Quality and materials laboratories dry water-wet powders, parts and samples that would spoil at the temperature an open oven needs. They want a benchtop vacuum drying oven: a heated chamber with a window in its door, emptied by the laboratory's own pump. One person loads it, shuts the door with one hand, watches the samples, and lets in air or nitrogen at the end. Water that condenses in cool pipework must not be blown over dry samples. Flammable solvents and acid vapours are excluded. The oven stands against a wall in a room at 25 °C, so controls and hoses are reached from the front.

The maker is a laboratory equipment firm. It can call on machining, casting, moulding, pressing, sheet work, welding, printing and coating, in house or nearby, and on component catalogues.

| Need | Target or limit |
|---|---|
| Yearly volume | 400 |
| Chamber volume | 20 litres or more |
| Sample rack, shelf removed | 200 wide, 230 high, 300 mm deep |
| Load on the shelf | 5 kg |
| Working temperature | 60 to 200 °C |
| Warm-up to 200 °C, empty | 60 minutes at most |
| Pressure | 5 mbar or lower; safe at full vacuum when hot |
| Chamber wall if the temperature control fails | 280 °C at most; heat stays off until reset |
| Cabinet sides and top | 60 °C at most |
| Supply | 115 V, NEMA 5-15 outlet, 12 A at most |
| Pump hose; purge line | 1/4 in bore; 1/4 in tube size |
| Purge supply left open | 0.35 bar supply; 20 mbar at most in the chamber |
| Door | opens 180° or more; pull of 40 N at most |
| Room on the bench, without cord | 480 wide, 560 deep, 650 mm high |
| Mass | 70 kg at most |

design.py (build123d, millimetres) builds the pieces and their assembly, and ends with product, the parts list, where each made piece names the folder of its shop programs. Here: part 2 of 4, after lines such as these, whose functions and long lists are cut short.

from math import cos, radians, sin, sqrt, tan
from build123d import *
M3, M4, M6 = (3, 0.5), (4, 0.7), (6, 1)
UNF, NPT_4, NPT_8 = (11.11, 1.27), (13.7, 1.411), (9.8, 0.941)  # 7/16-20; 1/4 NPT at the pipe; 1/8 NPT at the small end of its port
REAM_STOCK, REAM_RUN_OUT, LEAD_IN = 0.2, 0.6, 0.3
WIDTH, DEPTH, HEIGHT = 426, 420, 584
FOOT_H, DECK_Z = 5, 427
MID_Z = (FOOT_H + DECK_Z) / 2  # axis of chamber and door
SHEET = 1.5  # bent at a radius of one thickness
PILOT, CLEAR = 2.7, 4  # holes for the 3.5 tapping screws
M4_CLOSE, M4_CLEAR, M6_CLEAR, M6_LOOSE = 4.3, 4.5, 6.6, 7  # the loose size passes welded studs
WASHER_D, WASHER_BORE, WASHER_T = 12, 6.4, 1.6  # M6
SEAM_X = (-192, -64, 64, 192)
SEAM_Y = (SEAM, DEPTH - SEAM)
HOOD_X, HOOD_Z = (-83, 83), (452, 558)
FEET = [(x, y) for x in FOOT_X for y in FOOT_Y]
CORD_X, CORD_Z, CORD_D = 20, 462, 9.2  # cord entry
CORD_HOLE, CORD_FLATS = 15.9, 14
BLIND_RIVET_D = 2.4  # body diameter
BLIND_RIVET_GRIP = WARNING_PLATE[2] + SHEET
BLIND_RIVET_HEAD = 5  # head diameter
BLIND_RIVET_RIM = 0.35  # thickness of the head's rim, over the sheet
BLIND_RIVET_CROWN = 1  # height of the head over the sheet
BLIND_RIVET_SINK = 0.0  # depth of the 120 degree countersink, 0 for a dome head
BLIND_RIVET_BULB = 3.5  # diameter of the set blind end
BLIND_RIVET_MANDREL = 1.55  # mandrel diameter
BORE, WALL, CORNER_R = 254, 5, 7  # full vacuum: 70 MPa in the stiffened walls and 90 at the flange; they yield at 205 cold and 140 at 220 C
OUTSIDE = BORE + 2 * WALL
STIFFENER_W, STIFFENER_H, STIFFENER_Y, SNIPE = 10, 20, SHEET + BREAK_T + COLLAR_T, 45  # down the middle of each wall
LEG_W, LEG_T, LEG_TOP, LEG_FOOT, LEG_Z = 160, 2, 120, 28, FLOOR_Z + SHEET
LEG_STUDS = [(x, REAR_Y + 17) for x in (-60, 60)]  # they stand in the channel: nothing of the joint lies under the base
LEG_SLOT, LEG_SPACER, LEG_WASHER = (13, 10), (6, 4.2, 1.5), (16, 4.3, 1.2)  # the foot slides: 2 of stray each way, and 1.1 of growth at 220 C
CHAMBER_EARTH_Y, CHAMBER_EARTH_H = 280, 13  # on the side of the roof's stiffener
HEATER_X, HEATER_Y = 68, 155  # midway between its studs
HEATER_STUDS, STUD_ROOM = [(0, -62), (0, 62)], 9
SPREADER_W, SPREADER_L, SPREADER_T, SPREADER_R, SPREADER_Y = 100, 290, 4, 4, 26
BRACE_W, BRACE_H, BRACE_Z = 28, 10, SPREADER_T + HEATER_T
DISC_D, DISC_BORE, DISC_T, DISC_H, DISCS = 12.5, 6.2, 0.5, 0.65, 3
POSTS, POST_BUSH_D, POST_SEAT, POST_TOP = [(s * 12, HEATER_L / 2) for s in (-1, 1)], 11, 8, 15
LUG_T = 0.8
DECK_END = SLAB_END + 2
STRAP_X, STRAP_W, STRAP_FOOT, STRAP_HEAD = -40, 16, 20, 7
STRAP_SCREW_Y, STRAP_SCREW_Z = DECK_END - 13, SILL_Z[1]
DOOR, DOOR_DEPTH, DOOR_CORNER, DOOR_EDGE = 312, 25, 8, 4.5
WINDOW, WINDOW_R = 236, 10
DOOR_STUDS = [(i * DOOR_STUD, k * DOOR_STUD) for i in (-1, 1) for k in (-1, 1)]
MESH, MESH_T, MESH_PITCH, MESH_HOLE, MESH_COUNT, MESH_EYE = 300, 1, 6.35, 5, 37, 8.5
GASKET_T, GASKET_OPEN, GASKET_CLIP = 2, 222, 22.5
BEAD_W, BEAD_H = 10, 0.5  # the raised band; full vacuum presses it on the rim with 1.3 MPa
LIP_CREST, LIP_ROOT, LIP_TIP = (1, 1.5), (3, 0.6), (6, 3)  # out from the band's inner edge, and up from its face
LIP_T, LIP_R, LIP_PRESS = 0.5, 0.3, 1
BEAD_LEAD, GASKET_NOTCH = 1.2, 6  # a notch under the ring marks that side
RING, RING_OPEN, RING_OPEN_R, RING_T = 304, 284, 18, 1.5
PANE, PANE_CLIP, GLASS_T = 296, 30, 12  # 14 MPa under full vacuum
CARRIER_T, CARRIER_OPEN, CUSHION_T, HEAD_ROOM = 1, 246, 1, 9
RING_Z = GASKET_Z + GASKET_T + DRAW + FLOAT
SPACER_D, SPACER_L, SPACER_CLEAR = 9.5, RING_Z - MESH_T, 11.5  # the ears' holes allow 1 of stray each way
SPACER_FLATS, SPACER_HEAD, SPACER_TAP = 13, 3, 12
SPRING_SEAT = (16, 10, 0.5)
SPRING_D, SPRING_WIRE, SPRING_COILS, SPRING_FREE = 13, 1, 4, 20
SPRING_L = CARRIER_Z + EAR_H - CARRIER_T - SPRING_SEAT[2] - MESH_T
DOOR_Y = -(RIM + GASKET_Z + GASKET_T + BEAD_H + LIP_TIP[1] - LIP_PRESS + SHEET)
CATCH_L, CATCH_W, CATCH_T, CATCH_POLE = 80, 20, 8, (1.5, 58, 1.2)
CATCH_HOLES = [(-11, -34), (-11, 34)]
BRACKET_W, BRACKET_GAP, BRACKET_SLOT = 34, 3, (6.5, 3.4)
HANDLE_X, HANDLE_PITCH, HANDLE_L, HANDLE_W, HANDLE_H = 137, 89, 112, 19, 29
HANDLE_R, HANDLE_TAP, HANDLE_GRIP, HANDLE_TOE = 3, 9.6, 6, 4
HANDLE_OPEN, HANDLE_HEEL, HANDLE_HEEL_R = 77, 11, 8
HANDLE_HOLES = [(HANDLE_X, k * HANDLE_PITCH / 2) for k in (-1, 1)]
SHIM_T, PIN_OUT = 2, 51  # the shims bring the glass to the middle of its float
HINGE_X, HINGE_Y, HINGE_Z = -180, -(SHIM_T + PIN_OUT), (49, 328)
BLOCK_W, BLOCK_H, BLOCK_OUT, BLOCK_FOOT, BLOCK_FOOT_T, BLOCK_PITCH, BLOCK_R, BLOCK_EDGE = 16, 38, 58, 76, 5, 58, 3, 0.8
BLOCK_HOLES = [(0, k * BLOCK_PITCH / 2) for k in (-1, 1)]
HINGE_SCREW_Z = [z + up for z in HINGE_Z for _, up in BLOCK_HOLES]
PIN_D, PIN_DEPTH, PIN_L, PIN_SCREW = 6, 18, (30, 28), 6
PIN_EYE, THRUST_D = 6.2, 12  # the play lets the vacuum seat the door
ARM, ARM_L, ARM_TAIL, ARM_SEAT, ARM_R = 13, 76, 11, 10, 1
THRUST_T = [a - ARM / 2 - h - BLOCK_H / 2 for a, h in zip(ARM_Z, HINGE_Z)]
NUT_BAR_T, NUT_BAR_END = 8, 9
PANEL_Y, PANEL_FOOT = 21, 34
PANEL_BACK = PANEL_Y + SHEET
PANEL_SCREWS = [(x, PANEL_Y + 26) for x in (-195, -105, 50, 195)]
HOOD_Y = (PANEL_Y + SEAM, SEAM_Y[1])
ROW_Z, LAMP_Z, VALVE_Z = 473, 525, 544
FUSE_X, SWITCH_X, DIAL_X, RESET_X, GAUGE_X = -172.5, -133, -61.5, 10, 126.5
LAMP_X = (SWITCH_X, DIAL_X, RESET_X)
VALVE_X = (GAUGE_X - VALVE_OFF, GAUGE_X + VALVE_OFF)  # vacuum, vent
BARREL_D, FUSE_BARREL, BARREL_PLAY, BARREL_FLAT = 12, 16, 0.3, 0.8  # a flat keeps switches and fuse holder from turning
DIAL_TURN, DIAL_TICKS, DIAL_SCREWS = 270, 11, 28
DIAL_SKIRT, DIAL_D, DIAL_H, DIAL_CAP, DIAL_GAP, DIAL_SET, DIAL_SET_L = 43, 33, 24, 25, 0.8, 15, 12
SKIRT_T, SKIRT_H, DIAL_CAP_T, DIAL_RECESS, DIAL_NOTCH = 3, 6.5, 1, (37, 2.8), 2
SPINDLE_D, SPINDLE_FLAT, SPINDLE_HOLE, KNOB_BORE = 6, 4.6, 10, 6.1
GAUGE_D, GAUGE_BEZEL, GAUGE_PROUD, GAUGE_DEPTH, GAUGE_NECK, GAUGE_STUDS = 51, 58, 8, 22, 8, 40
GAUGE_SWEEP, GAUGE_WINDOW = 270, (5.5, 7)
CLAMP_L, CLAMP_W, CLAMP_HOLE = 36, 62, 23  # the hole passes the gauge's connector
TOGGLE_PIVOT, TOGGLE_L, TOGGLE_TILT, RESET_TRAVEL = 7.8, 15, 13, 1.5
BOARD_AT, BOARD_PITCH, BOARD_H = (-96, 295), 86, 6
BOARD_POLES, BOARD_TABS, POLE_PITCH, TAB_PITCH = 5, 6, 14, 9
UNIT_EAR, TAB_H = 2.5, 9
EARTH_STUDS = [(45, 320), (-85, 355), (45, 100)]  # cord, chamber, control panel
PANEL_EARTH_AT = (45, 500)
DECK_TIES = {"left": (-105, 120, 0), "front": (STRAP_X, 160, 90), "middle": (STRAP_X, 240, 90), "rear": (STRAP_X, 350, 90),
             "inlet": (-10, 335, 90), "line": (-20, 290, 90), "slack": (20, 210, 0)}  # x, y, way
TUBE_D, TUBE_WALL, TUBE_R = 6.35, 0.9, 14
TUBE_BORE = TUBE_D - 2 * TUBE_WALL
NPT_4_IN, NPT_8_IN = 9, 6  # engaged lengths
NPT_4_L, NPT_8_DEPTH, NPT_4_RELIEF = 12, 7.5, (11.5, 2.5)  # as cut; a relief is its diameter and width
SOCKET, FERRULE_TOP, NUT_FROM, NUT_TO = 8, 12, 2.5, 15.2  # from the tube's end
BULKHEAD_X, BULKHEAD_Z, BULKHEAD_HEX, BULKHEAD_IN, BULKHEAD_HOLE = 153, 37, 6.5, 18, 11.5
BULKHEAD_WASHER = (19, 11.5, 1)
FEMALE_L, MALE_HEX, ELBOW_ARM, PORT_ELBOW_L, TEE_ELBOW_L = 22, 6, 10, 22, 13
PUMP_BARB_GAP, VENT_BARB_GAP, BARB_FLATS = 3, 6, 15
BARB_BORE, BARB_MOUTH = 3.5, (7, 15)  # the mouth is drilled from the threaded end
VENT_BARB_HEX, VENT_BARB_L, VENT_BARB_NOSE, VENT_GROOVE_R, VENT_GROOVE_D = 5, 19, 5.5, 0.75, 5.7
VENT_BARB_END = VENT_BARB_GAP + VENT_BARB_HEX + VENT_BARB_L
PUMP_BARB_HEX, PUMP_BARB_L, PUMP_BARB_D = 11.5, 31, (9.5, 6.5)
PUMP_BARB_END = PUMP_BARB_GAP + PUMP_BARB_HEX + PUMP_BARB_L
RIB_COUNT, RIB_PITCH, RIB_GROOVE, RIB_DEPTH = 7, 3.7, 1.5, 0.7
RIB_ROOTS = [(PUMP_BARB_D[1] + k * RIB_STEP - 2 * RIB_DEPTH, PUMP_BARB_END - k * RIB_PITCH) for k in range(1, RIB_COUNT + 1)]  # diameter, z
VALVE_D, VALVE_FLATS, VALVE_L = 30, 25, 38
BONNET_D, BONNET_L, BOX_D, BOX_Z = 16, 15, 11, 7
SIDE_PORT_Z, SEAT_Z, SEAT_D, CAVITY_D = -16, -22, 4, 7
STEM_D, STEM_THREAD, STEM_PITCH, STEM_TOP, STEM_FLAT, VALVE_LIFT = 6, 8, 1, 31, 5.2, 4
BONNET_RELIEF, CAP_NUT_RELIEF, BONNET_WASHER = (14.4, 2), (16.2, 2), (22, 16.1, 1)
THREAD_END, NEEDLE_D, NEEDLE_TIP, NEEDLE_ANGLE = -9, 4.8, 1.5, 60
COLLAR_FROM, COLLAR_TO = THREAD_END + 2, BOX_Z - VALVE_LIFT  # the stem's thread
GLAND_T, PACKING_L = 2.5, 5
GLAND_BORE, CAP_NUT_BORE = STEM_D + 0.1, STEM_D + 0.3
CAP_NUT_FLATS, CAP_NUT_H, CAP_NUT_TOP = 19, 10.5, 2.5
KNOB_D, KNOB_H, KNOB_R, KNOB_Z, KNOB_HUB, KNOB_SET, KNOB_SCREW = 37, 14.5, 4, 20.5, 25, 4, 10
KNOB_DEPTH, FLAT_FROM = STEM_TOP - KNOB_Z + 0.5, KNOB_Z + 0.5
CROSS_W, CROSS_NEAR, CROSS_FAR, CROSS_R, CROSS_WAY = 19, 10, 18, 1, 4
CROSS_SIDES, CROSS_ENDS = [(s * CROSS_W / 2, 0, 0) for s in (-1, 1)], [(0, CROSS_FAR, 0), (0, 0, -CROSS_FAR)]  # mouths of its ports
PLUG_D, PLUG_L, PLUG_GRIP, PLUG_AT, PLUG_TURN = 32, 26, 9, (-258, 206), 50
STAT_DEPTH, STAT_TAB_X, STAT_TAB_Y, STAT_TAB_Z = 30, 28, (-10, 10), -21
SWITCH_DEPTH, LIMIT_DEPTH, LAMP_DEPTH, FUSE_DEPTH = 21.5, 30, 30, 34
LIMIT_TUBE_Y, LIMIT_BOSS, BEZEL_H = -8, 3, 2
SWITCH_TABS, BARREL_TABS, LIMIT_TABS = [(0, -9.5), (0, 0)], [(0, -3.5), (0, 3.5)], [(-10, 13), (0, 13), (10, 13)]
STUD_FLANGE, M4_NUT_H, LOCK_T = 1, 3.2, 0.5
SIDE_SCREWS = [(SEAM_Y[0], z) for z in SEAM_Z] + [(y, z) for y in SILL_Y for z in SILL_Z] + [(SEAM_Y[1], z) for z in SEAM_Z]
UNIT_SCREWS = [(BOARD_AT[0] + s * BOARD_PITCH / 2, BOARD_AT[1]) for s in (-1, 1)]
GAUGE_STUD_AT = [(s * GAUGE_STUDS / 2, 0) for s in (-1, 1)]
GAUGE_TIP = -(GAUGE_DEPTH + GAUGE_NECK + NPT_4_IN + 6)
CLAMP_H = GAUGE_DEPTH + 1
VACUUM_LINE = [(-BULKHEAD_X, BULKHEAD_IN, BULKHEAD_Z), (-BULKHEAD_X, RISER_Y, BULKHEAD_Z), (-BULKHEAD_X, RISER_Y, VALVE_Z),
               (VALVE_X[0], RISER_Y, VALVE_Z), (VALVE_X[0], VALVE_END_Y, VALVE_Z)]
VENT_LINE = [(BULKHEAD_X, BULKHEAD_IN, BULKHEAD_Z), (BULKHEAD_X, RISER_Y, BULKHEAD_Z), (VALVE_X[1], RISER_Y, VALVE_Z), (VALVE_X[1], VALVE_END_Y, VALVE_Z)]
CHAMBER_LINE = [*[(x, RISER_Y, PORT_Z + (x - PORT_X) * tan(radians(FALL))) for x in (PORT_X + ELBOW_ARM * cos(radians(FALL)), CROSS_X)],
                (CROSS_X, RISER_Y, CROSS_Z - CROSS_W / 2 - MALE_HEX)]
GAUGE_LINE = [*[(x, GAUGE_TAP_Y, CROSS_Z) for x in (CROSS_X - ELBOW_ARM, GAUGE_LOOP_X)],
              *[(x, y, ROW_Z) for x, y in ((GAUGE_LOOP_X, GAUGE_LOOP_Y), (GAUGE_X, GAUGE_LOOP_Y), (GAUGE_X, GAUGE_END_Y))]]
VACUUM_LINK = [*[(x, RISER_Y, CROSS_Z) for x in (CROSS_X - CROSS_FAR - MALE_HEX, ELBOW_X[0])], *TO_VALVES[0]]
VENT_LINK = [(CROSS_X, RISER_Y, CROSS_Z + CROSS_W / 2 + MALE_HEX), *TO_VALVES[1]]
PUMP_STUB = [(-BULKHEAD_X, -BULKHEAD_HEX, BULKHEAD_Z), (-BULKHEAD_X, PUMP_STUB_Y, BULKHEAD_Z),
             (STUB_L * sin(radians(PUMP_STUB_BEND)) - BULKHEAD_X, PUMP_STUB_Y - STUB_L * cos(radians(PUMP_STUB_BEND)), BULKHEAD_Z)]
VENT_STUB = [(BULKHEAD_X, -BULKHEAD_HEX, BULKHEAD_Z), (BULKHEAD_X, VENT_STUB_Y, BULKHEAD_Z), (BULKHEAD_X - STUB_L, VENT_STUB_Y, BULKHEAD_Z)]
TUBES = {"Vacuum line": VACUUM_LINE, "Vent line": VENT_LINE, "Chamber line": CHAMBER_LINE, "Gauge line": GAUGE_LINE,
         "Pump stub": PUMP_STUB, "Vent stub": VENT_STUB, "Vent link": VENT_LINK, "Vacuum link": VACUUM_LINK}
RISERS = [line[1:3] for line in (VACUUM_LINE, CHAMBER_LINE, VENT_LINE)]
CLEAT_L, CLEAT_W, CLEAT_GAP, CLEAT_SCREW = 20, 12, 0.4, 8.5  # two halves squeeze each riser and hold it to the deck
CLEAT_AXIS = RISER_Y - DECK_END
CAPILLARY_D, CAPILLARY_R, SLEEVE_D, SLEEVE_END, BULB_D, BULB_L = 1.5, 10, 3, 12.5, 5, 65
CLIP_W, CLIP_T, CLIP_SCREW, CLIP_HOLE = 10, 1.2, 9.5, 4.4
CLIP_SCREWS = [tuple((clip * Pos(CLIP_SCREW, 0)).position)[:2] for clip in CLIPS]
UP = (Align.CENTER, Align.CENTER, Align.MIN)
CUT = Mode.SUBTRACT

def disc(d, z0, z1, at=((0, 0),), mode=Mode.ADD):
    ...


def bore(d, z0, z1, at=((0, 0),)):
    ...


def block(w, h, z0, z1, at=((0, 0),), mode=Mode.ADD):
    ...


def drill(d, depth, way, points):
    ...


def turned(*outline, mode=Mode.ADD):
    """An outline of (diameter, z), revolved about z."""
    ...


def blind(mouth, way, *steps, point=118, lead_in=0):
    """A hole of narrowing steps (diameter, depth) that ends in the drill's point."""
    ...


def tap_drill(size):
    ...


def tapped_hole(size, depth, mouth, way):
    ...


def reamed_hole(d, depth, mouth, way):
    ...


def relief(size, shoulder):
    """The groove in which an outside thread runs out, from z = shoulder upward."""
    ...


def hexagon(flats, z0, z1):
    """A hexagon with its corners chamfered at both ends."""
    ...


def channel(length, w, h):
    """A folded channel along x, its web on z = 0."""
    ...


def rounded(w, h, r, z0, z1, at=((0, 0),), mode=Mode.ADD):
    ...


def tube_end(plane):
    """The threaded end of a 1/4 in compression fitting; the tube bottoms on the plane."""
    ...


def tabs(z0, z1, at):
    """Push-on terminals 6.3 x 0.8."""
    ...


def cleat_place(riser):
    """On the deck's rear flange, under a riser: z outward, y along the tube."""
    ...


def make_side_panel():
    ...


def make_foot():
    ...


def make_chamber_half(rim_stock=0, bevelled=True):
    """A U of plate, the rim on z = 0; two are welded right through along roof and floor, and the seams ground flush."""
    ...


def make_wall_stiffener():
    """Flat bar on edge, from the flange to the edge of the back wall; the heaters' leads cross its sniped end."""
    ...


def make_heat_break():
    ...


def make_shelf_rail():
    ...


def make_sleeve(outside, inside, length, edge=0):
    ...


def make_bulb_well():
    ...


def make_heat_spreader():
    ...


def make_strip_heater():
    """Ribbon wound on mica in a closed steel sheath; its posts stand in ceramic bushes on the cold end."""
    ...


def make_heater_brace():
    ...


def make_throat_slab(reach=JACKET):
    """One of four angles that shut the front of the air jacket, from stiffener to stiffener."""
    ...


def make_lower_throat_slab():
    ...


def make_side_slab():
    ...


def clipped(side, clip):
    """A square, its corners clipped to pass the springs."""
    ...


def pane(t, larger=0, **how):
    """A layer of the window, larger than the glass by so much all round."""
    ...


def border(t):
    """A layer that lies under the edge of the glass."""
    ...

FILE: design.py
def make_glass_cushion():
    with BuildPart() as cushion:
        border(CUSHION_T)
    return cushion.part


def make_glass_spring():
    return make_sleeve(SPRING_D, SPRING_D - 2 * SPRING_WIRE, SPRING_L)


def make_door_glass():
    with BuildPart() as glass:
        pane(GLASS_T)
        chamfer(glass.edges().filter_by(Plane.XY), 0.8)
    return glass.part


def make_door_gasket():
    """Lies on the glass at z = 0, flush with its edges. The lip is drawn as moulded."""
    with BuildPart() as gasket:
        extrude(clipped(PANE, GASKET_CLIP), amount=GASKET_T)
        rounded(GASKET_OPEN, GASKET_OPEN, WINDOW_R, 0, GASKET_T, mode=CUT)
        bore(GASKET_NOTCH, 0, GASKET_T, [(-PANE / 2, 0)])
        with BuildSketch(mode=Mode.PRIVATE) as mouth:
            with Locations((-BEAD_LEAD / 2, 0)):
                RectangleRounded(BORE + BEAD_LEAD, BORE, CORNER_R)
        with BuildSketch(Plane.XZ) as band:
            with Locations(((BORE + WALL - BEAD_W) / 2, GASKET_T + BEAD_H)):
                Polygon((0, -BEAD_H), (BEAD_W, -BEAD_H), (BEAD_W - BEAD_H, 0), (LIP_ROOT[0], 0), LIP_ROOT, (LIP_TIP[0], LIP_TIP[1] - LIP_T), LIP_TIP, LIP_CREST, align=None)
            fillet(band.vertices().sort_by(Axis.X)[1:4], LIP_R)
        sweep(path=mouth.wire())
    return gasket.part


def make_gasket_ring():
    with BuildPart() as ring:
        rounded(RING, RING, DOOR_CORNER, 0, RING_T)
        rounded(RING_OPEN, RING_OPEN, RING_OPEN_R, 0, RING_T, mode=CUT)
        bore(M6_LOOSE, 0, RING_T, DOOR_STUDS)
    return ring.part


def make_ring_spacer():
    """A pillar screwed on its stud. Its head keeps carrier and glass in the door while the ring is off."""
    with BuildPart() as pillar:
        disc(SPACER_D, 0, SPACER_L)
        hexagon(SPACER_FLATS, SPACER_L - SPACER_HEAD, SPACER_L)
        bore(M6[0], 0, SPACER_L)
        blind((0, 0, SPACER_L), (0, 0, -1), (M6_CLEAR, SPACER_L - SPACER_TAP))
    return pillar.part


def make_catch_bracket():
    """The cabinet's front is x = 0; the slots set the door parallel to it."""
    with BuildPart() as bracket:
        rounded(BRACKET_W, CATCH_L, 3, 0, SHEET, [(-BRACKET_GAP - BRACKET_W / 2, 0)])
        with BuildSketch():
            with Locations(*CATCH_HOLES):
                SlotOverall(*BRACKET_SLOT)
        extrude(amount=SHEET, mode=CUT)
    return bracket.part


def make_magnetic_catch():
    proud, length, t = CATCH_POLE
    with BuildPart() as catch:
        rounded(CATCH_W - proud, CATCH_L, 2, -CATCH_T, 0, [(-(CATCH_W + proud) / 2, 0)])
        for z in (-2 * t, t - CATCH_T):
            block(proud, length, z, z + t, [(-proud / 2, 0)])
        bore(M3[0], -CATCH_T, 0, CATCH_HOLES)
    return catch.part


def make_handle():
    """A bow pull on two feet; its lower half mirrors the upper."""
    toe, heel = HANDLE_L / 2, HANDLE_OPEN / 2
    with BuildPart() as handle:
        with BuildSketch(Plane.YZ):
            with BuildLine():
                ThreePointArc((-toe, HANDLE_TOE), (0, HANDLE_H), (toe, HANDLE_TOE))
                Polyline((toe, HANDLE_TOE), (toe, 0), (-toe, 0), (-toe, HANDLE_TOE))
            make_face()
        extrude(amount=HANDLE_W / 2, both=True)
        fillet(handle.edges().filter_by(GeomType.CIRCLE), HANDLE_R)
        with BuildSketch(Plane.YZ) as opening:
            with BuildLine():
                ThreePointArc((-heel, HANDLE_HEEL), (0, HANDLE_H - HANDLE_GRIP), (heel, HANDLE_HEEL))
                Polyline((heel, HANDLE_HEEL), (heel, 0), (-heel, 0), (-heel, HANDLE_HEEL))
            make_face()
            fillet(opening.vertices().group_by(Axis.Y)[-1], HANDLE_HEEL_R)
        extrude(amount=HANDLE_W / 2, both=True, mode=CUT)
        for _, y in HANDLE_HOLES:
            tapped_hole(M4, HANDLE_TAP, (0, y, 0), (0, 0, 1))
    return handle.part


def make_hinge_block():
    """Its foot lies on z = 0, the pin stands along y."""
    with BuildPart() as hinge:
        block(BLOCK_W, BLOCK_FOOT, 0, BLOCK_FOOT_T)
        block(BLOCK_W, BLOCK_H, 0, BLOCK_OUT)
        fillet(hinge.edges().filter_by(Axis.X).group_by(Axis.Z)[1].sort_by(Axis.Y)[1:3], BLOCK_R)
        chamfer(hinge.edges().group_by(Axis.Z)[-1], BLOCK_EDGE)
        bore(M6_CLEAR, 0, BLOCK_FOOT_T, BLOCK_HOLES)
        reamed_hole(PIN_D, PIN_DEPTH, (0, BLOCK_H / 2, PIN_OUT), (0, -1, 0))
        bore(M4[0], PIN_OUT, BLOCK_OUT, [(0, BLOCK_H / 2 - PIN_SCREW)])
    return hinge.part


def make_hinge_shim():
    with BuildPart() as shim:
        rounded(BLOCK_W, BLOCK_FOOT, 1, 0, SHIM_T)
        bore(M6_CLEAR, 0, SHIM_T, BLOCK_HOLES)
    return shim.part


def make_hinge_arm():
    """Square bar with eased edges, and a blind seat for the pin on the z axis."""
    with BuildPart() as arm:
        block(ARM_L, ARM, -ARM / 2, ARM / 2, [(ARM_L / 2 - ARM_TAIL, DOOR_Y - ARM / 2 - HINGE_Y)])
        fillet(arm.edges().filter_by(Axis.X), ARM_R)
        reamed_hole(PIN_EYE, ARM_SEAT, (0, 0, -ARM / 2), (0, 0, 1))
    return arm.part


def make_lower_thrust_washer():
    return make_sleeve(THRUST_D, PIN_EYE, THRUST_T[0], LEAD_IN)


def make_upper_thrust_washer():
    return make_sleeve(THRUST_D, PIN_EYE, THRUST_T[1])


def make_hinge_nut_bar():
    span = HINGE_SCREW_Z[-1] - HINGE_SCREW_Z[0]
    with BuildPart() as bar:
        block(BLOCK_W, span + 2 * NUT_BAR_END, -NUT_BAR_T, 0, [(0, span / 2)])
        bore(M6[0], -NUT_BAR_T, 0, [(0, z - HINGE_SCREW_Z[0]) for z in HINGE_SCREW_Z])
    return bar.part


# ======== Needle valves and cross


def make_valve_body():
    """Angle pattern: the side port leads to the chamber, the port under the seat to the front; both 1/8 NPT."""
    with BuildPart() as body:
        turned((0, -VALVE_L), (VALVE_D - 2, -VALVE_L), (VALVE_D, 1 - VALVE_L), (VALVE_D, -1), (VALVE_D - 2, 0),
               (BONNET_D, 0), (BONNET_D, BONNET_L - 0.7), (BONNET_D - 1.4, BONNET_L), (0, BONNET_L))
        relief(BONNET_RELIEF, 0)
        block(VALVE_FLATS, 2 * VALVE_D, -VALVE_L, BONNET_L, mode=Mode.INTERSECT)
        turned((0, BOX_Z), (BOX_D, BOX_Z), (BOX_D, BONNET_L - 0.5), (BOX_D + 2 * LEAD_IN, BONNET_L), (0, BONNET_L), mode=CUT)  # stuffing box
        bore(STEM_THREAD, THREAD_END, BOX_Z)
        bore(CAVITY_D, SEAT_Z, THREAD_END)
        bore(SEAT_D, -VALVE_L, SEAT_Z)
        tapped_hole(NPT_8, NPT_8_DEPTH, (0, 0, -VALVE_L), (0, 0, 1))
        tapped_hole(NPT_8, NPT_8_DEPTH, (VALVE_FLATS / 2, 0, SIDE_PORT_Z), (-1, 0, 0))
    return body.part


def make_valve_stem():
    """Open, its threaded collar stops at the lower gland ring."""
    tip, shoulder = [(d, SEAT_Z + (d - SEAT_D) / 2 / tan(radians(NEEDLE_ANGLE / 2))) for d in (NEEDLE_TIP, NEEDLE_D)]
    with BuildPart() as stem:
        turned((0, tip[1]), tip, shoulder, (NEEDLE_D, COLLAR_FROM), (STEM_THREAD - 1.4, COLLAR_FROM), (STEM_THREAD, COLLAR_FROM + 0.7),
               (STEM_THREAD, COLLAR_TO), (STEM_D, COLLAR_TO), (STEM_D, STEM_TOP - 1), (STEM_D - 1, STEM_TOP), (0, STEM_TOP))
        block(STEM_D, STEM_D, FLAT_FROM, STEM_TOP, [(0, -STEM_FLAT)], CUT)
    return stem.part


def make_gland_ring():
    return make_sleeve(BOX_D - 0.1, GLAND_BORE, GLAND_T)


def make_stem_packing():
    return make_sleeve(BOX_D, STEM_D, PACKING_L)


def make_packing_nut():
    with BuildPart() as nut:
        hexagon(CAP_NUT_FLATS, CAP_NUT_TOP - CAP_NUT_H, CAP_NUT_TOP)
        bore(BONNET_D, CAP_NUT_TOP - CAP_NUT_H, 0)
        bore(CAP_NUT_RELIEF[0], -CAP_NUT_RELIEF[1], 0)
        bore(CAP_NUT_BORE, 0, CAP_NUT_TOP)
    return nut.part


def make_valve_knob():
    with BuildPart() as knob:
        disc(KNOB_D, 2 * KNOB_SET, KNOB_H)
        fillet(knob.edges().sort_by(Axis.Z)[-1], KNOB_R)
        fillet(knob.edges().filter_by(GeomType.CIRCLE).sort_by(Axis.Z)[0], 1.5)
        disc(KNOB_HUB, 0, 2 * KNOB_SET)
        blind((0, 0, 0), (0, 0, 1), (KNOB_BORE, KNOB_DEPTH), lead_in=LEAD_IN)
        drill(M4[0], KNOB_HUB / 2, (0, -1, 0), [(0, 0, KNOB_SET)])
    return knob.part


def make_cross():
    """A slice of square bar with four 1/8 NPT ports. It drains down the chamber's riser; the vent leaves from its top, pump and gauge from its sides."""
    size, shift = CROSS_NEAR + CROSS_FAR, (CROSS_FAR - CROSS_NEAR) / 2
    with BuildPart() as cross:
        block(CROSS_W, size, -CROSS_FAR, CROSS_NEAR, [(0, shift)])
        fillet(cross.edges().filter_by(Axis.X), CROSS_R)
        drill(tap_drill(NPT_8), CROSS_W, (1, 0, 0), CROSS_SIDES[:1])
        for mouth in CROSS_SIDES + CROSS_ENDS:
            tapped_hole(NPT_8, NPT_8_DEPTH, mouth, -Vector(mouth))
        for mouth in CROSS_ENDS:
            drill(CROSS_WAY, CROSS_FAR, -Vector(mouth), [mouth])
    return cross.part


# ======== Tubes, barbs and fittings


def make_bent(points, d=TUBE_D, inside=TUBE_BORE, radius=TUBE_R):
    """A tube through its corner points, its first end at the origin."""
    with BuildPart() as tube:
        with BuildLine() as path:
            FilletPolyline(*[Vector(p) - Vector(points[0]) for p in points], radius=radius)
        with BuildSketch(Plane((0, 0, 0), z_dir=Vector(points[1]) - Vector(points[0]))):
            Circle(d / 2)
            if inside:
                Circle(inside / 2, mode=CUT)
        sweep(path=path.wire())
    return tube.part


def make_vacuum_line():
    return make_bent(VACUUM_LINE)


def make_vent_line():
    return make_bent(VENT_LINE)


def make_chamber_line():
    return make_bent(CHAMBER_LINE)


def make_gauge_line():
    return make_bent(GAUGE_LINE)


def make_vent_link():
    return make_bent(VENT_LINK)


def make_vacuum_link():
    return make_bent(VACUUM_LINK)


def make_pump_stub():
    return make_bent(PUMP_STUB)


def make_vent_stub():
    return make_bent(VENT_STUB)


def pipe_thread(size, engaged, to):
    """A male pipe thread, from its tip inside the mate at -engaged."""
    start = round(0.7 * size[1], 1)
    turned((0, -engaged), (size[0] - 2 * start, -engaged), (size[0], start - engaged), (size[0], to), (0, to))


def make_pump_barb():
    """1/4 NPT, with a taper of round ribs for hose of 1/4 in bore."""
    root, end = PUMP_BARB_GAP + PUMP_BARB_HEX, PUMP_BARB_END
    big, small = PUMP_BARB_D
    taper = RIB_COUNT * RIB_PITCH
    with BuildPart() as barb:
        pipe_thread(NPT_4, NPT_4_IN, PUMP_BARB_GAP)
        relief(NPT_4_RELIEF, PUMP_BARB_GAP - NPT_4_RELIEF[1])
        hexagon(BARB_FLATS, PUMP_BARB_GAP, root)
        turned((0, root), (big, root), (big, end - taper), (small, end), (0, end))
        for d, z in RIB_ROOTS:
            with Locations((0, 0, z)):
                Torus(d / 2 + RIB_GROOVE, RIB_GROOVE, mode=CUT)
        fillet(barb.edges().filter_by(GeomType.CIRCLE).sort_by(Axis.Z)[-1], 0.8)
        bore(BARB_BORE, -NPT_4_IN, end)
        blind((0, 0, -NPT_4_IN), (0, 0, 1), BARB_MOUTH)
    return barb.part


def make_vent_barb():
    """A 1/4 NPT tube adapter: its grooved stub of 1/4 in tube size takes a hose or a compression fitting 15.2 deep, but no quick coupling."""
    root, end = VENT_BARB_GAP + VENT_BARB_HEX, VENT_BARB_END
    with BuildPart() as barb:
        pipe_thread(NPT_4, NPT_4_IN, VENT_BARB_GAP)
        hexagon(BARB_FLATS, VENT_BARB_GAP, root)
        turned((0, root), (TUBE_D, root), (TUBE_D, end - LEAD_IN), (TUBE_D - 2 * LEAD_IN, end), (0, end))
        with Locations((0, 0, end - VENT_BARB_NOSE)):
            Torus(VENT_GROOVE_D / 2 + VENT_GROOVE_R, VENT_GROOVE_R, mode=CUT)
        bore(BARB_BORE, -NPT_4_IN, end)
        blind((0, 0, -NPT_4_IN), (0, 0, 1), BARB_MOUTH)
    return barb.part


def make_tube_nut():
    with BuildPart() as nut:
        hexagon(14.3, NUT_FROM + 1.5, NUT_TO - 1.5)
        turned((0, NUT_FROM), (13.5, NUT_FROM), (13.5, NUT_TO - 0.7), (12.1, NUT_TO), (0, NUT_TO))
        bore(UNF[0], NUT_FROM, FERRULE_TOP)
        bore(TUBE_D + 0.15, FERRULE_TOP, NUT_TO)
    return nut.part


def make_ferrule():
    with BuildPart() as ferrule:
        turned((TUBE_D, SOCKET - 3), (TUBE_D + 0.05, SOCKET - 3), (8.6, SOCKET), (9.3, SOCKET + 1), (9.3, FERRULE_TOP), (TUBE_D, FERRULE_TOP))
    return ferrule.part


def make_bulkhead_union():
    with BuildPart() as union:
        hexagon(16, BULKHEAD_WASHER[2], BULKHEAD_HEX)
        disc(UNF[0], -BULKHEAD_IN, BULKHEAD_WASHER[2])
        bore(TUBE_BORE, -BULKHEAD_IN, BULKHEAD_HEX)
        tube_end(Plane.XY.offset(BULKHEAD_HEX))
        tube_end(Plane.YX.offset(BULKHEAD_IN))
    return union.part


def make_female_connector():
    with BuildPart() as connector:
        hexagon(19, -FEMALE_L, 0)
        bore(NPT_4[0], -FEMALE_L, NPT_4_IN + 4 - FEMALE_L)
        bore(TUBE_BORE, -FEMALE_L, 0)
        tube_end(Plane.XY)
    return connector.part


def make_male_connector():
    with BuildPart() as connector:
        pipe_thread(NPT_8, NPT_8_IN, 1)
        hexagon(12.7, 1, MALE_HEX)
        bore(TUBE_BORE, -NPT_8_IN, MALE_HEX)
        tube_end(Plane.XY.offset(MALE_HEX))
    return connector.part


def elbow_head(z, start):
    """The forged corner of an elbow at height z, with its tube end toward +x."""
    rounded(ELBOW_ARM + 6.5, 13, 2, z - 6.5, z + 6.5, [((ELBOW_ARM - 6.5) / 2, 0)])
    bore(TUBE_BORE, start, z + 3)
    drill(TUBE_BORE - 0.05, ELBOW_ARM, (1, 0, 0), [(0, 0, z)])
    tube_end(Plane((ELBOW_ARM, 0, z), z_dir=(1, 0, 0)))


def make_port_elbow():
    with BuildPart() as elbow:
        hexagon(17.5, 0, PORT_ELBOW_L - 6)
        elbow_head(PORT_ELBOW_L, 0)
        bore(NPT_4[0], 0, NPT_4_IN + 3)
    return elbow.part


def make_gauge_elbow():
    with BuildPart() as elbow:
        pipe_thread(NPT_8, NPT_8_IN, TEE_ELBOW_L)
        elbow_head(TEE_ELBOW_L, -NPT_8_IN)
    return elbow.part


def make_tube_cleat():
    with BuildPart() as half:
        block(CLEAT_L, CLEAT_W, 0, CLEAT_AXIS - CLEAT_GAP / 2, [(CLEAT_SCREW / 2, 0)])
        with BuildSketch(Plane.XZ):
            with Locations((0, CLEAT_AXIS)):
                Rectangle(TUBE_D, TUBE_D, rotation=45)
        extrude(amount=CLEAT_W, both=True, mode=CUT)
        bore(CLEAR, 0, CLEAT_AXIS, [(CLEAT_SCREW, 0)])
    return half.part


# ======== Gauge; the panel's face is z = 0


def make_gauge_case():
    with BuildPart() as case:
        disc(GAUGE_BEZEL, 0, GAUGE_PROUD)
        fillet(case.edges().sort_by(Axis.Z)[-1], 3.5)
        disc(GAUGE_D, -GAUGE_DEPTH, 0)
        bore(GAUGE_D - 3, 1, GAUGE_PROUD)
        bore(GAUGE_D, *GAUGE_WINDOW)  # the bezel laps the window
        disc(4, -GAUGE_DEPTH - 16, -GAUGE_DEPTH, GAUGE_STUD_AT)
        block(14, 14, -GAUGE_DEPTH - GAUGE_NECK, -GAUGE_DEPTH)
        disc(NPT_4[0], GAUGE_TIP, -GAUGE_DEPTH - GAUGE_NECK)  # 1/4 NPT
        bore(4, GAUGE_TIP, -GAUGE_DEPTH)
        bore(1.6, -3, 1)
    return case.part


def make_gauge_dial():
    start = 90 - GAUGE_SWEEP / 2
    with BuildPart() as dial:
        with BuildSketch(Plane.XY.offset(1)):
            Circle((GAUGE_D - 3) / 2)
            Circle(1.5, mode=CUT)
            with PolarLocations(21, 31, start, GAUGE_SWEEP, endpoint=True):
                Rectangle(2.4, 0.4, mode=CUT)
            with PolarLocations(20, 7, start, GAUGE_SWEEP, endpoint=True):
                Rectangle(4.6, 0.8, mode=CUT)
        extrude(amount=0.5)
    return dial.part


def make_gauge_pointer():
    with BuildPart() as pointer:
        with BuildSketch(Plane.XY.offset(2.5)):
            with Locations(Rot(0, 0, GAUGE_SWEEP / 2)):
                Polygon((-1.2, -10), (1.2, -10), (0.3, 20), (-0.3, 20), align=None)
            Circle(2.5)
        extrude(amount=0.5)
        disc(1.5, -3, 2.5)
    return pointer.part


def make_gauge_window():
    with BuildPart() as window:
        disc(GAUGE_D, *GAUGE_WINDOW)
    return window.part


def make_gauge_clamp():
    with BuildPart() as clamp:
        channel(CLAMP_L, CLAMP_W, CLAMP_H)
        bore(CLAMP_HOLE, 0, SHEET)
        bore(M4_CLEAR, 0, SHEET, [(y, x) for x, y in GAUGE_STUD_AT])
    return clamp.part


# ======== Thermostat; the panel's back is z = 0


def make_thermostat():
    with BuildPart() as unit:
        rounded(24, 46, 2, -1.5, 0)
        rounded(36, 44, 3, -27, -1.5)
        disc(24, -STAT_DEPTH, -27)  # over the diaphragm
        block(5, 11, STAT_TAB_Z - 3, STAT_TAB_Z + 3, [(18, y) for y in STAT_TAB_Y])
        block(8, 6.3, STAT_TAB_Z - 0.4, STAT_TAB_Z + 0.4, [(STAT_TAB_X - 4, y) for y in STAT_TAB_Y])
        bore(4, -6.5, 0, [(0, s * DIAL_SCREWS / 2) for s in (-1, 1)])
        bore(SPINDLE_D + 0.1, -8, 0)
    return unit.part


def make_thermostat_spindle():
    with BuildPart() as spindle:
        disc(SPINDLE_D, -8, 23)
        chamfer(spindle.edges().sort_by(Axis.Z)[-1], 0.5)
        block(SPINDLE_D, SPINDLE_D, 11, 23, [(0, -SPINDLE_FLAT)], CUT)
    return spindle.part


def make_bulb(way):
    end = Vector(way[-1]) - Vector(way[0])
    with BuildPart() as bulb:
        add(make_bent(way, CAPILLARY_D, 0, CAPILLARY_R))
        with Locations(Plane(end, z_dir=(0, -1, 0)).location):
            Cylinder(BULB_D / 2, BULB_L, align=UP)
    return bulb.part


def make_capillary_sleeve(way):
    return make_bent([*way[:-2], Vector(way[-2]) + Vector(0, 0, SLEEVE_END)], SLEEVE_D, CAPILLARY_D, CAPILLARY_R)


def make_capillary_clip():
    """A P-clip, drawn screwed shut; the sleeve runs along y."""
    r, length = SLEEVE_D / 2 + CLIP_T, CLIP_SCREW + CLIP_W / 2
    with BuildPart() as clip:
        with BuildSketch(Plane.XZ):
            Rectangle(length, 2 * CLIP_T, align=Align.MIN)
            with Locations((0, r)):
                Circle(r)
                Circle(SLEEVE_D / 2, mode=CUT)
        extrude(amount=CLIP_W / 2, both=True)
        fillet(clip.edges().filter_by(Axis.Z).group_by(Axis.X)[-1], 0.4 * CLIP_W)
        bore(CLIP_HOLE, 0, 2 * CLIP_T, [(CLIP_SCREW, 0)])
    return clip.part


def make_dial_knob():
    with BuildPart() as knob:
        turned((0, 0), (DIAL_SKIRT - 1, 0), (DIAL_SKIRT, 0.5), (DIAL_SKIRT, SKIRT_T), (DIAL_D, SKIRT_H), (DIAL_D - 2, DIAL_H - 1), (DIAL_D - 4, DIAL_H), (0, DIAL_H))
        bore(DIAL_RECESS[0], 0, DIAL_RECESS[1])  # room for the thermostat's screws
        bore(KNOB_BORE, 0, DIAL_H)
        bore(DIAL_CAP + 0.2, DIAL_H - DIAL_CAP_T, DIAL_H)
        drill(M4[0], DIAL_D / 2, (0, -1, 0), [(0, 0, DIAL_SET)])
        with BuildSketch(Plane.XY.offset(SKIRT_T)):  # index notch
            with Locations((0, DIAL_SKIRT / 2)):
                SlotOverall(6, DIAL_NOTCH, rotation=90)
        extrude(amount=DIAL_H, mode=CUT)
    return knob.part


def make_dial_cap():
    with BuildPart() as cap:
        disc(DIAL_CAP, 0, DIAL_CAP_T)
    return cap.part


# ======== Switches, lamps, fuse; the panel's face is z = 0


def barrel_flat(d, z0, z1):
    block(d, d, z0, z1, [(0, BARREL_FLAT - d)], CUT)


def make_power_switch():
    with BuildPart() as switch:
        rounded(17.5, 29, 1, -SWITCH_DEPTH, -SHEET)
        turned((0, -SHEET), (BARREL_D, -SHEET), (BARREL_D, 9.7), (BARREL_D - 1.6, 10.5), (0, 10.5))
        barrel_flat(BARREL_D, -SHEET, 10.5)
        bore(8.7, 2, 10.5)
        tabs(-SWITCH_DEPTH - TAB_H, -SWITCH_DEPTH, SWITCH_TABS)
    return switch.part


def make_power_toggle():
    with BuildPart() as lever:
        with Locations(Location((0, 0, TOGGLE_PIVOT), (-TOGGLE_TILT, 0, 0))):
            Sphere(4.3)
            Cone(1.8, 2.4, TOGGLE_L, align=UP)
            with Locations((0, 0, TOGGLE_L)):
                Sphere(2.5)
    return lever.part


def make_limit_switch():
    """Snaps over at 250 C and stays so, with or without power, until the button in its bush is pressed."""
    with BuildPart() as switch:
        rounded(30, 42, 3, -LIMIT_DEPTH, -SHEET)
        disc(20, -LIMIT_DEPTH - LIMIT_BOSS, -LIMIT_DEPTH, [(0, LIMIT_TUBE_Y)])  # over the diaphragm
        disc(BARREL_D, -SHEET, BEZEL_H)
        barrel_flat(BARREL_D, -SHEET, BEZEL_H)
        bore(8.1, -2 - RESET_TRAVEL, BEZEL_H)
        tabs(-LIMIT_DEPTH - TAB_H, -LIMIT_DEPTH, LIMIT_TABS)
    return switch.part


def make_reset_bezel():
    with BuildPart() as nut:
        turned((BARREL_D, 0), (15, 0), (15, 1.2), (13.4, BEZEL_H), (BARREL_D, BEZEL_H))
    return nut.part


def make_reset_button():
    with BuildPart() as button:
        disc(8, -2, 7)
        fillet(button.edges().sort_by(Axis.Z)[-1], 1)
    return button.part


def make_lamp_holder():
    with BuildPart() as holder:
        turned((0, -LAMP_DEPTH), (BARREL_D, -LAMP_DEPTH), (BARREL_D, 0), (16.5, 0), (16.5, 1.3), (15, 2), (0, 2))
        bore(13, 0.5, 2)
        bore(14.5, 0.5, 1.2)  # the bezel laps the lens's rim
        tabs(-LAMP_DEPTH - TAB_H, -LAMP_DEPTH, BARREL_TABS)
    return holder.part


def make_lamp_lens():
    with BuildPart() as lens:
        disc(13, 0.5, 7)
        fillet(lens.edges().sort_by(Axis.Z)[-1], 4)
        disc(14.5, 0.5, 1.2)
    return lens.part

def make_fuse_holder():
    with BuildPart() as holder:
        turned((0, -FUSE_DEPTH), (14, -FUSE_DEPTH), (14, -12), (FUSE_BARREL, -12), (FUSE_BARREL, 0), (25, 0), (25, 2), (21, 4.5), (0, 4.5))
        barrel_flat(FUSE_BARREL, -FUSE_DEPTH, 0)
        bore(10, -3, 4.5)
        bore(6.6, -26, 0)
        tabs(-FUSE_DEPTH - TAB_H, -FUSE_DEPTH, BARREL_TABS)
    return holder.part


def make_fuse_cap():
    with BuildPart() as cap:
        turned((0, -2), (10, -2), (10, 4.5), (16, 4.5), (15, 14), (13, 15), (0, 15))
        with Locations((0, 0, 6)), PolarLocations(8.4, 12):
            Cylinder(1.2, 10, align=UP, mode=CUT)
        bore(6.35, -2, 6)
    return cap.part


def make_fuse():
    with BuildPart() as fuse:  # 3AB
        disc(5.8, -26, 6)
        disc(6.35, -26, -19.5)
        disc(6.35, -0.5, 6)
    return fuse.part


def make_terminal_block():
    length = BOARD_TABS * TAB_PITCH + 4
    with BuildPart() as board:
        rounded(BOARD_PITCH + 10, 16, 4, 0, UNIT_EAR)
        block(BOARD_POLES * POLE_PITCH, length, 0, BOARD_H)
        block(2, length, 0, BOARD_H + TAB_H, [((k - BOARD_POLES / 2) * POLE_PITCH, 0) for k in range(BOARD_POLES + 1)])  # barriers
        tabs(BOARD_H, BOARD_H + TAB_H, [board_tab(p, t) for p in range(BOARD_POLES) for t in range(BOARD_TABS)])
        bore(CLEAR, 0, UNIT_EAR, [(s * BOARD_PITCH / 2, 0) for s in (-1, 1)])
    return board.part


def board_tab(pole, tab):
    return (pole - (BOARD_POLES - 1) / 2) * POLE_PITCH, (tab - (BOARD_TABS - 1) / 2) * TAB_PITCH


def make_cord_bush():
    head, tail, grip = 8, 12, SHEET + 0.1
    with BuildPart() as bush:
        turned((0, -tail), (CORD_HOLE - 1.8, -tail), (CORD_HOLE + 1, -grip), (CORD_HOLE - 0.2, -grip), (CORD_HOLE - 0.2, 0), (0, 0))
        block(2 * CORD_HOLE, CORD_FLATS - 0.2, -tail, 0, mode=Mode.INTERSECT)
        disc(CORD_HOLE + 3, 0, head)
        block(2 * CORD_HOLE, CORD_FLATS + 2.4, -tail, head, mode=Mode.INTERSECT)
        fillet(bush.faces().sort_by(Axis.Z)[-1].edges(), 0.8)
        bore(CORD_D, -tail, head)
    return bush.part


def make_mains_plug():
    with BuildPart() as plug:
        disc(PLUG_D, 0, PLUG_L)
        fillet(plug.edges().filter_by(GeomType.CIRCLE), 3)
        rounded(24, 15, 5, PLUG_L, PLUG_L + PLUG_GRIP)  # cord clamp
    return plug.part


def make_plug_pins():
    with BuildPart() as pins:  # NEMA 5-15P
        disc(24, -0.5, 0)
        block(1.5, 6.35, -17.5, 0, [(-6.35, 4), (6.35, 4)])
        disc(4.75, -20.6, 0, [(0, 4 - 11.9)])
    return pins.part


# ======== Fasteners


def make_slotted_screw(d, length, head, high, point=0.5):
    with BuildPart() as screw:
        disc(head, 0, high)
        fillet(screw.edges().sort_by(Axis.Z)[-1], 0.7 * high)
        block(head, 1, high / 2, high, mode=CUT)
        turned((0, 0), (d, 0), (d, point - length), (max(d - 2 * point, 0.7), -length), (0, -length))
    return screw.part


def make_socket_screw(d, length, head, high, key, edge):
    with BuildPart() as screw:
        disc(head, 0, high)
        fillet(screw.edges().sort_by(Axis.Z)[-1], edge)
        turned((0, 0), (d, 0), (d, 0.5 - length), (d - 1, -length), (0, -length))
        with BuildSketch(Plane.XY.offset(high)):
            RegularPolygon(key / 2, 6, major_radius=False)
        extrude(amount=-0.55 * high, mode=CUT)
    return screw.part


def make_set_screw(length):
    with BuildPart() as screw:
        turned((0, 0), (4, 0), (4, 0.5 - length), (3, -length), (0, -length))
        with BuildSketch():
            RegularPolygon(1, 6, major_radius=False)
        extrude(amount=-2, mode=CUT)
    return screw.part


def make_nut(d, flats, high):
    with BuildPart() as nut:
        hexagon(flats, 0, high)
        bore(d, 0, high)
    return nut.part


def make_dome_nut():
    with BuildPart() as nut:
        disc(9.5, 4, 12)
        fillet(nut.edges().sort_by(Axis.Z)[-1], 4.5)
        hexagon(10, 0, 4.8)
        bore(6, 0, 7.2)
    return nut.part


def make_thumb_nut():
    with BuildPart() as nut:
        turned((4, 0), (8, 0), (8, 6), (16, 6), (16, 9.5), (4, 9.5))
    return nut.part


def make_lock_washer(outside, inside, teeth):
    with BuildPart() as washer:
        disc(outside, 0, LOCK_T)
        bore(inside, 0, LOCK_T)
        with PolarLocations(outside / 2 - 0.4, teeth):
            Box(1.4, 0.4, LOCK_T, align=UP, mode=CUT)
    return washer.part


def make_disc_spring():
    with BuildPart() as spring:
        turned((DISC_D, 0), (DISC_D, DISC_T), (DISC_BORE, DISC_H), (DISC_BORE, DISC_H - DISC_T))
    return spring.part


def make_weld_stud(d, length):
    with BuildPart() as stud:
        turned((0, 0), (d + 1.5, 0), (d + 1.5, STUD_FLANGE), (d, STUD_FLANGE), (d, length - 0.5), (d - 1, length), (0, length))
    return stud.part


def make_blind_rivet_body():
    bore, back = BLIND_RIVET_MANDREL / 2, -BLIND_RIVET_GRIP
    with BuildPart() as body:
        with BuildSketch(Plane.XZ):
            with BuildLine():
                Polyline((BLIND_RIVET_HEAD / 2, BLIND_RIVET_RIM), (BLIND_RIVET_HEAD / 2, 0), (BLIND_RIVET_D / 2, -BLIND_RIVET_SINK), (BLIND_RIVET_D / 2, back))
                Spline((BLIND_RIVET_D / 2, back), (BLIND_RIVET_BULB / 2, back - 0.4 * BLIND_RIVET_D), (0.54 * BLIND_RIVET_D, back - BLIND_RIVET_D), tangents=((1, 0), (-0.2, -1)))  # swollen by the mandrel
                Polyline((0.54 * BLIND_RIVET_D, back - BLIND_RIVET_D), (bore, back - BLIND_RIVET_D), (bore, BLIND_RIVET_CROWN))
                ThreePointArc((bore, BLIND_RIVET_CROWN), (0.32 * BLIND_RIVET_HEAD, BLIND_RIVET_RIM + 0.72 * (BLIND_RIVET_CROWN - BLIND_RIVET_RIM)), (BLIND_RIVET_HEAD / 2, BLIND_RIVET_RIM))
            make_face()
        revolve(axis=Axis.Z)
    return body.part


def make_blind_rivet_mandrel():
    top, tail = 0.3 * BLIND_RIVET_CROWN, -BLIND_RIVET_GRIP - BLIND_RIVET_D
    with BuildPart() as mandrel:
        with Locations((0, 0, (top + tail) / 2)):
            Cylinder(BLIND_RIVET_MANDREL / 2, top - tail)  # broken off inside the head
        with Locations((0, 0, tail - 0.2 * BLIND_RIVET_D)):
            Cylinder(0.46 * BLIND_RIVET_D, 0.4 * BLIND_RIVET_D)
        fillet(mandrel.edges().group_by(Axis.Z)[0], 0.25 * BLIND_RIVET_D)
    return mandrel.part


def make_hinge_pin(length):
    with BuildPart() as pin:
        disc(PIN_D, 0, length)
        chamfer(pin.edges().filter_by(GeomType.CIRCLE), 0.6)
    return pin.part


# ======== Placing

X, Y, Z = Vector(1, 0, 0), Vector(0, 1, 0), Vector(0, 0, 1)


def front(x, z, y=0):
    """On an upright face, with z toward the user and y up."""
    return Location((x, y, z), (90, 0, 0))


def rear(x, z, y):
    """On an upright face, with z toward the back and y up."""
    return front(x, z, y) * Rot(0, 180, 0)


def side(s, x, y, z):
    """On the left (-1) or right (1) side, with z outward and y up."""
    return Plane((s * x, y, z), x_dir=s * Y, z_dir=s * X).location


def under(x, y, z):
    return Location((x, y, z), (180, 0, 0))


def tube_seat(end, toward):
    """Where a tube bottoms in its fitting, with z along the tube."""
    way = Vector(toward) - Vector(end)
    return Plane(end, x_dir=way.cross(Z).cross(way) if way.X or way.Y else X, z_dir=way).location


def lift(z):
    return Pos(0, 0, z)


def copies(name, *numbers):
    """Copies by number; one number n gives 1 to n, two give a run."""
    first, last = numbers if len(numbers) == 2 else (1, *numbers)
    return [f"{name}-{k}" for k in range(first, last + 1)]


def thread(male, size, start, end):
    """A thread between two points, or two heights on the z axis."""
    start, end = [p if isinstance(p, tuple) else (0, 0, p) for p in (start, end)]
    return {"male": male, "d": size[0], "pitch": size[1], "from": start, "to": end}


def put(what, way=None, travel=30):
    step = {"put": [what] if isinstance(what, str) else what}
    return step if way is None else step | {"from": way, "travel": travel}


def terminals(on, by, place, out, pins, **more):
    """One end of a harness: single terminals at points of a piece's own frame."""
    points = {name: (place * Pos(p)).position for name, p in pins.items()}
    return {"on": on, "by": by, "at": sum(points.values(), Vector()) / len(points), "out": out, "pins": points} | more


def spades(on, place, at, z, out=Y):
    return terminals(on, "spade 6.3", place, out, {str(k + 1): (x, y, z) for k, (x, y) in enumerate(at)})


def block_end(*pins, **more):
    """Tabs of the terminal block, named by pole (A to E) and place (1 to 6)."""
    points = {pin: (*board_tab(ord(pin[0]) - ord("A"), int(pin[1]) - 1), BOARD_H + 1) for pin in pins}
    return terminals("Terminal block-1", "spade 6.3", Pos(*BOARD_AT, DECK_Z), Z, points, **more)


def sleeved(*via):
    """A run in glass-fibre sleeving."""
    return {"via": list(via), "cover": "white sleeve"}


def tied(*via):
    return {"via": list(via), "cover": "ties"}


def deck_tie(name, rise, **more):
    x, y, way = DECK_TIES[name]
    return {name: {"tie": "Deck-1", "at": (x, y, DECK_Z + rise), "along": X.rotate(Axis.Z, way)} | more}


if __name__ == "__main__":
    flip = Rot(0, 180, 0)
    axis = front(0, MID_Z)
    door = front(0, MID_Z, DOOR_Y)
    inside_door = door * under(0, 0, -SHEET)
    spring_seats, ring_seats = [[inside_door * Pos(x, y, z) for x, y in DOOR_STUDS] for z in (MESH_T, RING_Z + RING_T)]
    catch = side(1, DOOR / 2 - 2 * SHEET, 0, MID_Z)
    walls = [lift(MID_Z) * Rot(0, a, 0) * lift(OUTSIDE / 2) for a in (0, 90, 180, 270)]  # roof, right, floor, left
    spreaders = [w * Pos(s * HEATER_X, HEATER_Y) for w in walls for s in (-1, 1)]
    heaters = [p * lift(SPREADER_T) for p in spreaders]
    heater_studs = [p * Pos(at) for p in spreaders for at in HEATER_STUDS]
    brace_seats = [p * lift(BRACE_Z + SHEET) for p in heater_studs]
    disc_stack = [under(0, 0, (k + 1) * DISC_H) if k % 2 else lift(k * DISC_H) for k in range(DISCS)]
    posts = [h * Pos(x, y, POST_SEAT + LUG_T) for h in heaters for x, y in POSTS]
    leg_seats = [Pos(x, y, LEG_Z + STUD_FLANGE) for x, y in LEG_STUDS]
    hinges = [front(HINGE_X, z, -SHIM_T) for z in HINGE_Z]
    hinge_seats = [h * Pos(x, y, BLOCK_FOOT_T) for h in hinges for x, y in BLOCK_HOLES]
    pins = [Pos(HINGE_X, HINGE_Y, z + BLOCK_H / 2) for z in HINGE_Z]
    valves = [front(x, VALVE_Z, PANEL_BACK) for x in VALVE_X]
    fuse, switch, dial, reset, gauge = [front(x, ROW_Z, PANEL_Y) for x in (FUSE_X, SWITCH_X, DIAL_X, RESET_X, GAUGE_X)]
    lamps = [front(x, LAMP_Z, PANEL_Y) for x in LAMP_X]
    behind = lift(-SHEET) * flip
    radial = Rot(90, 0, 0)
    bulkheads = [front(s * BULKHEAD_X, BULKHEAD_Z) for s in (-1, 1)]
    seats = [tube_seat(*ends) for line in TUBES.values() for ends in (line[:2], line[:-3:-1])]
    elbows = [Plane((seats[k] * lift(-ELBOW_ARM)).position, x_dir=Plane(seats[k]).z_dir, z_dir=out).location * lift(-length)
              for k, out, length in ((6, -Y, TEE_ELBOW_L), (15, -X, TEE_ELBOW_L), (13, -X, TEE_ELBOW_L), (4, Y, PORT_ELBOW_L))]
    mouth = lift(-FEMALE_L) * flip
    cleats = [cleat_place(riser) for riser in RISERS]
    earths = [*[Pos(x, y, DECK_Z) for x, y in EARTH_STUDS], rear(*PANEL_EARTH_AT, PANEL_BACK), walls[0] * side(1, STIFFENER_W / 2, CHAMBER_EARTH_Y, CHAMBER_EARTH_H)]
    plug = Pos(*PLUG_AT, PLUG_D / 2) * Rot(0, 0, PLUG_TURN - 90) * Rot(90, 0, 0)
    bonds = {  # toothed washers under these screws cut through the paint
        "left": [side(-1, WIDTH / 2, y, z) for y, z in SIDE_SCREWS],
        "right": [side(1, WIDTH / 2, y, z) for y, z in SIDE_SCREWS],
        "hood left": [side(-1, WIDTH / 2, y, z) for y in HOOD_Y for z in HOOD_Z],
        "hood right": [side(1, WIDTH / 2, y, z) for y in HOOD_Y for z in HOOD_Z],
    }
    sheet_screws = {
        "feet": [under(x, y, FOOT_H - SHEET) for x, y in FEET],
        "front": [under(x, SEAM_Y[0], FOOT_H) for x in SEAM_X],
        "deck": [Pos(x, SEAM_Y[0], DECK_Z) for x in SEAM_X],
        "strap foot": [under(STRAP_X, STRAP_SCREW_Y, FOOT_H)],
        "strap head": [rear(STRAP_X, STRAP_SCREW_Z, DECK_END + SHEET)],
        "units": [Pos(x, y, DECK_Z + UNIT_EAR) for x, y in UNIT_SCREWS],
        "panel": [Pos(x, y, DECK_Z + SHEET) for x, y in PANEL_SCREWS],
        "clips": [Pos(x, y, DECK_Z + 2 * CLIP_T) for x, y in CLIP_SCREWS],
        "back": [under(x, SEAM_Y[1], FOOT_H) for x in SEAM_X],
        "hood top": [Pos(x, y, HEIGHT) for x in HOOD_X for y in HOOD_Y],
        **{job: [p * lift(LOCK_T) for p in places] for job, places in bonds.items()},
    }

    side_panel, foot, half, rail, side_slab = make_side_panel(), make_foot(), make_chamber_half(), make_shelf_rail(), make_side_slab()
    heat_break, stiffener, throat_slab, lower_throat_slab = make_heat_break(), make_wall_stiffener(), make_throat_slab(), make_lower_throat_slab()
    spreader, heater, brace, disc_spring, well = make_heat_spreader(), make_strip_heater(), make_heater_brace(), make_disc_spring(), make_bulb_well()
    leg_spacer, leg_washer, elbow, lock_nut = make_sleeve(*LEG_SPACER), make_sleeve(*LEG_WASHER), make_gauge_elbow(), make_nut(6, 10, 6)
    hinge_block, shim, arm, spacer = make_hinge_block(), make_hinge_shim(), make_hinge_arm(), make_ring_spacer()
    spring_seat, glass_spring, washer = make_sleeve(*SPRING_SEAT), make_glass_spring(), make_sleeve(WASHER_D, WASHER_BORE, WASHER_T)
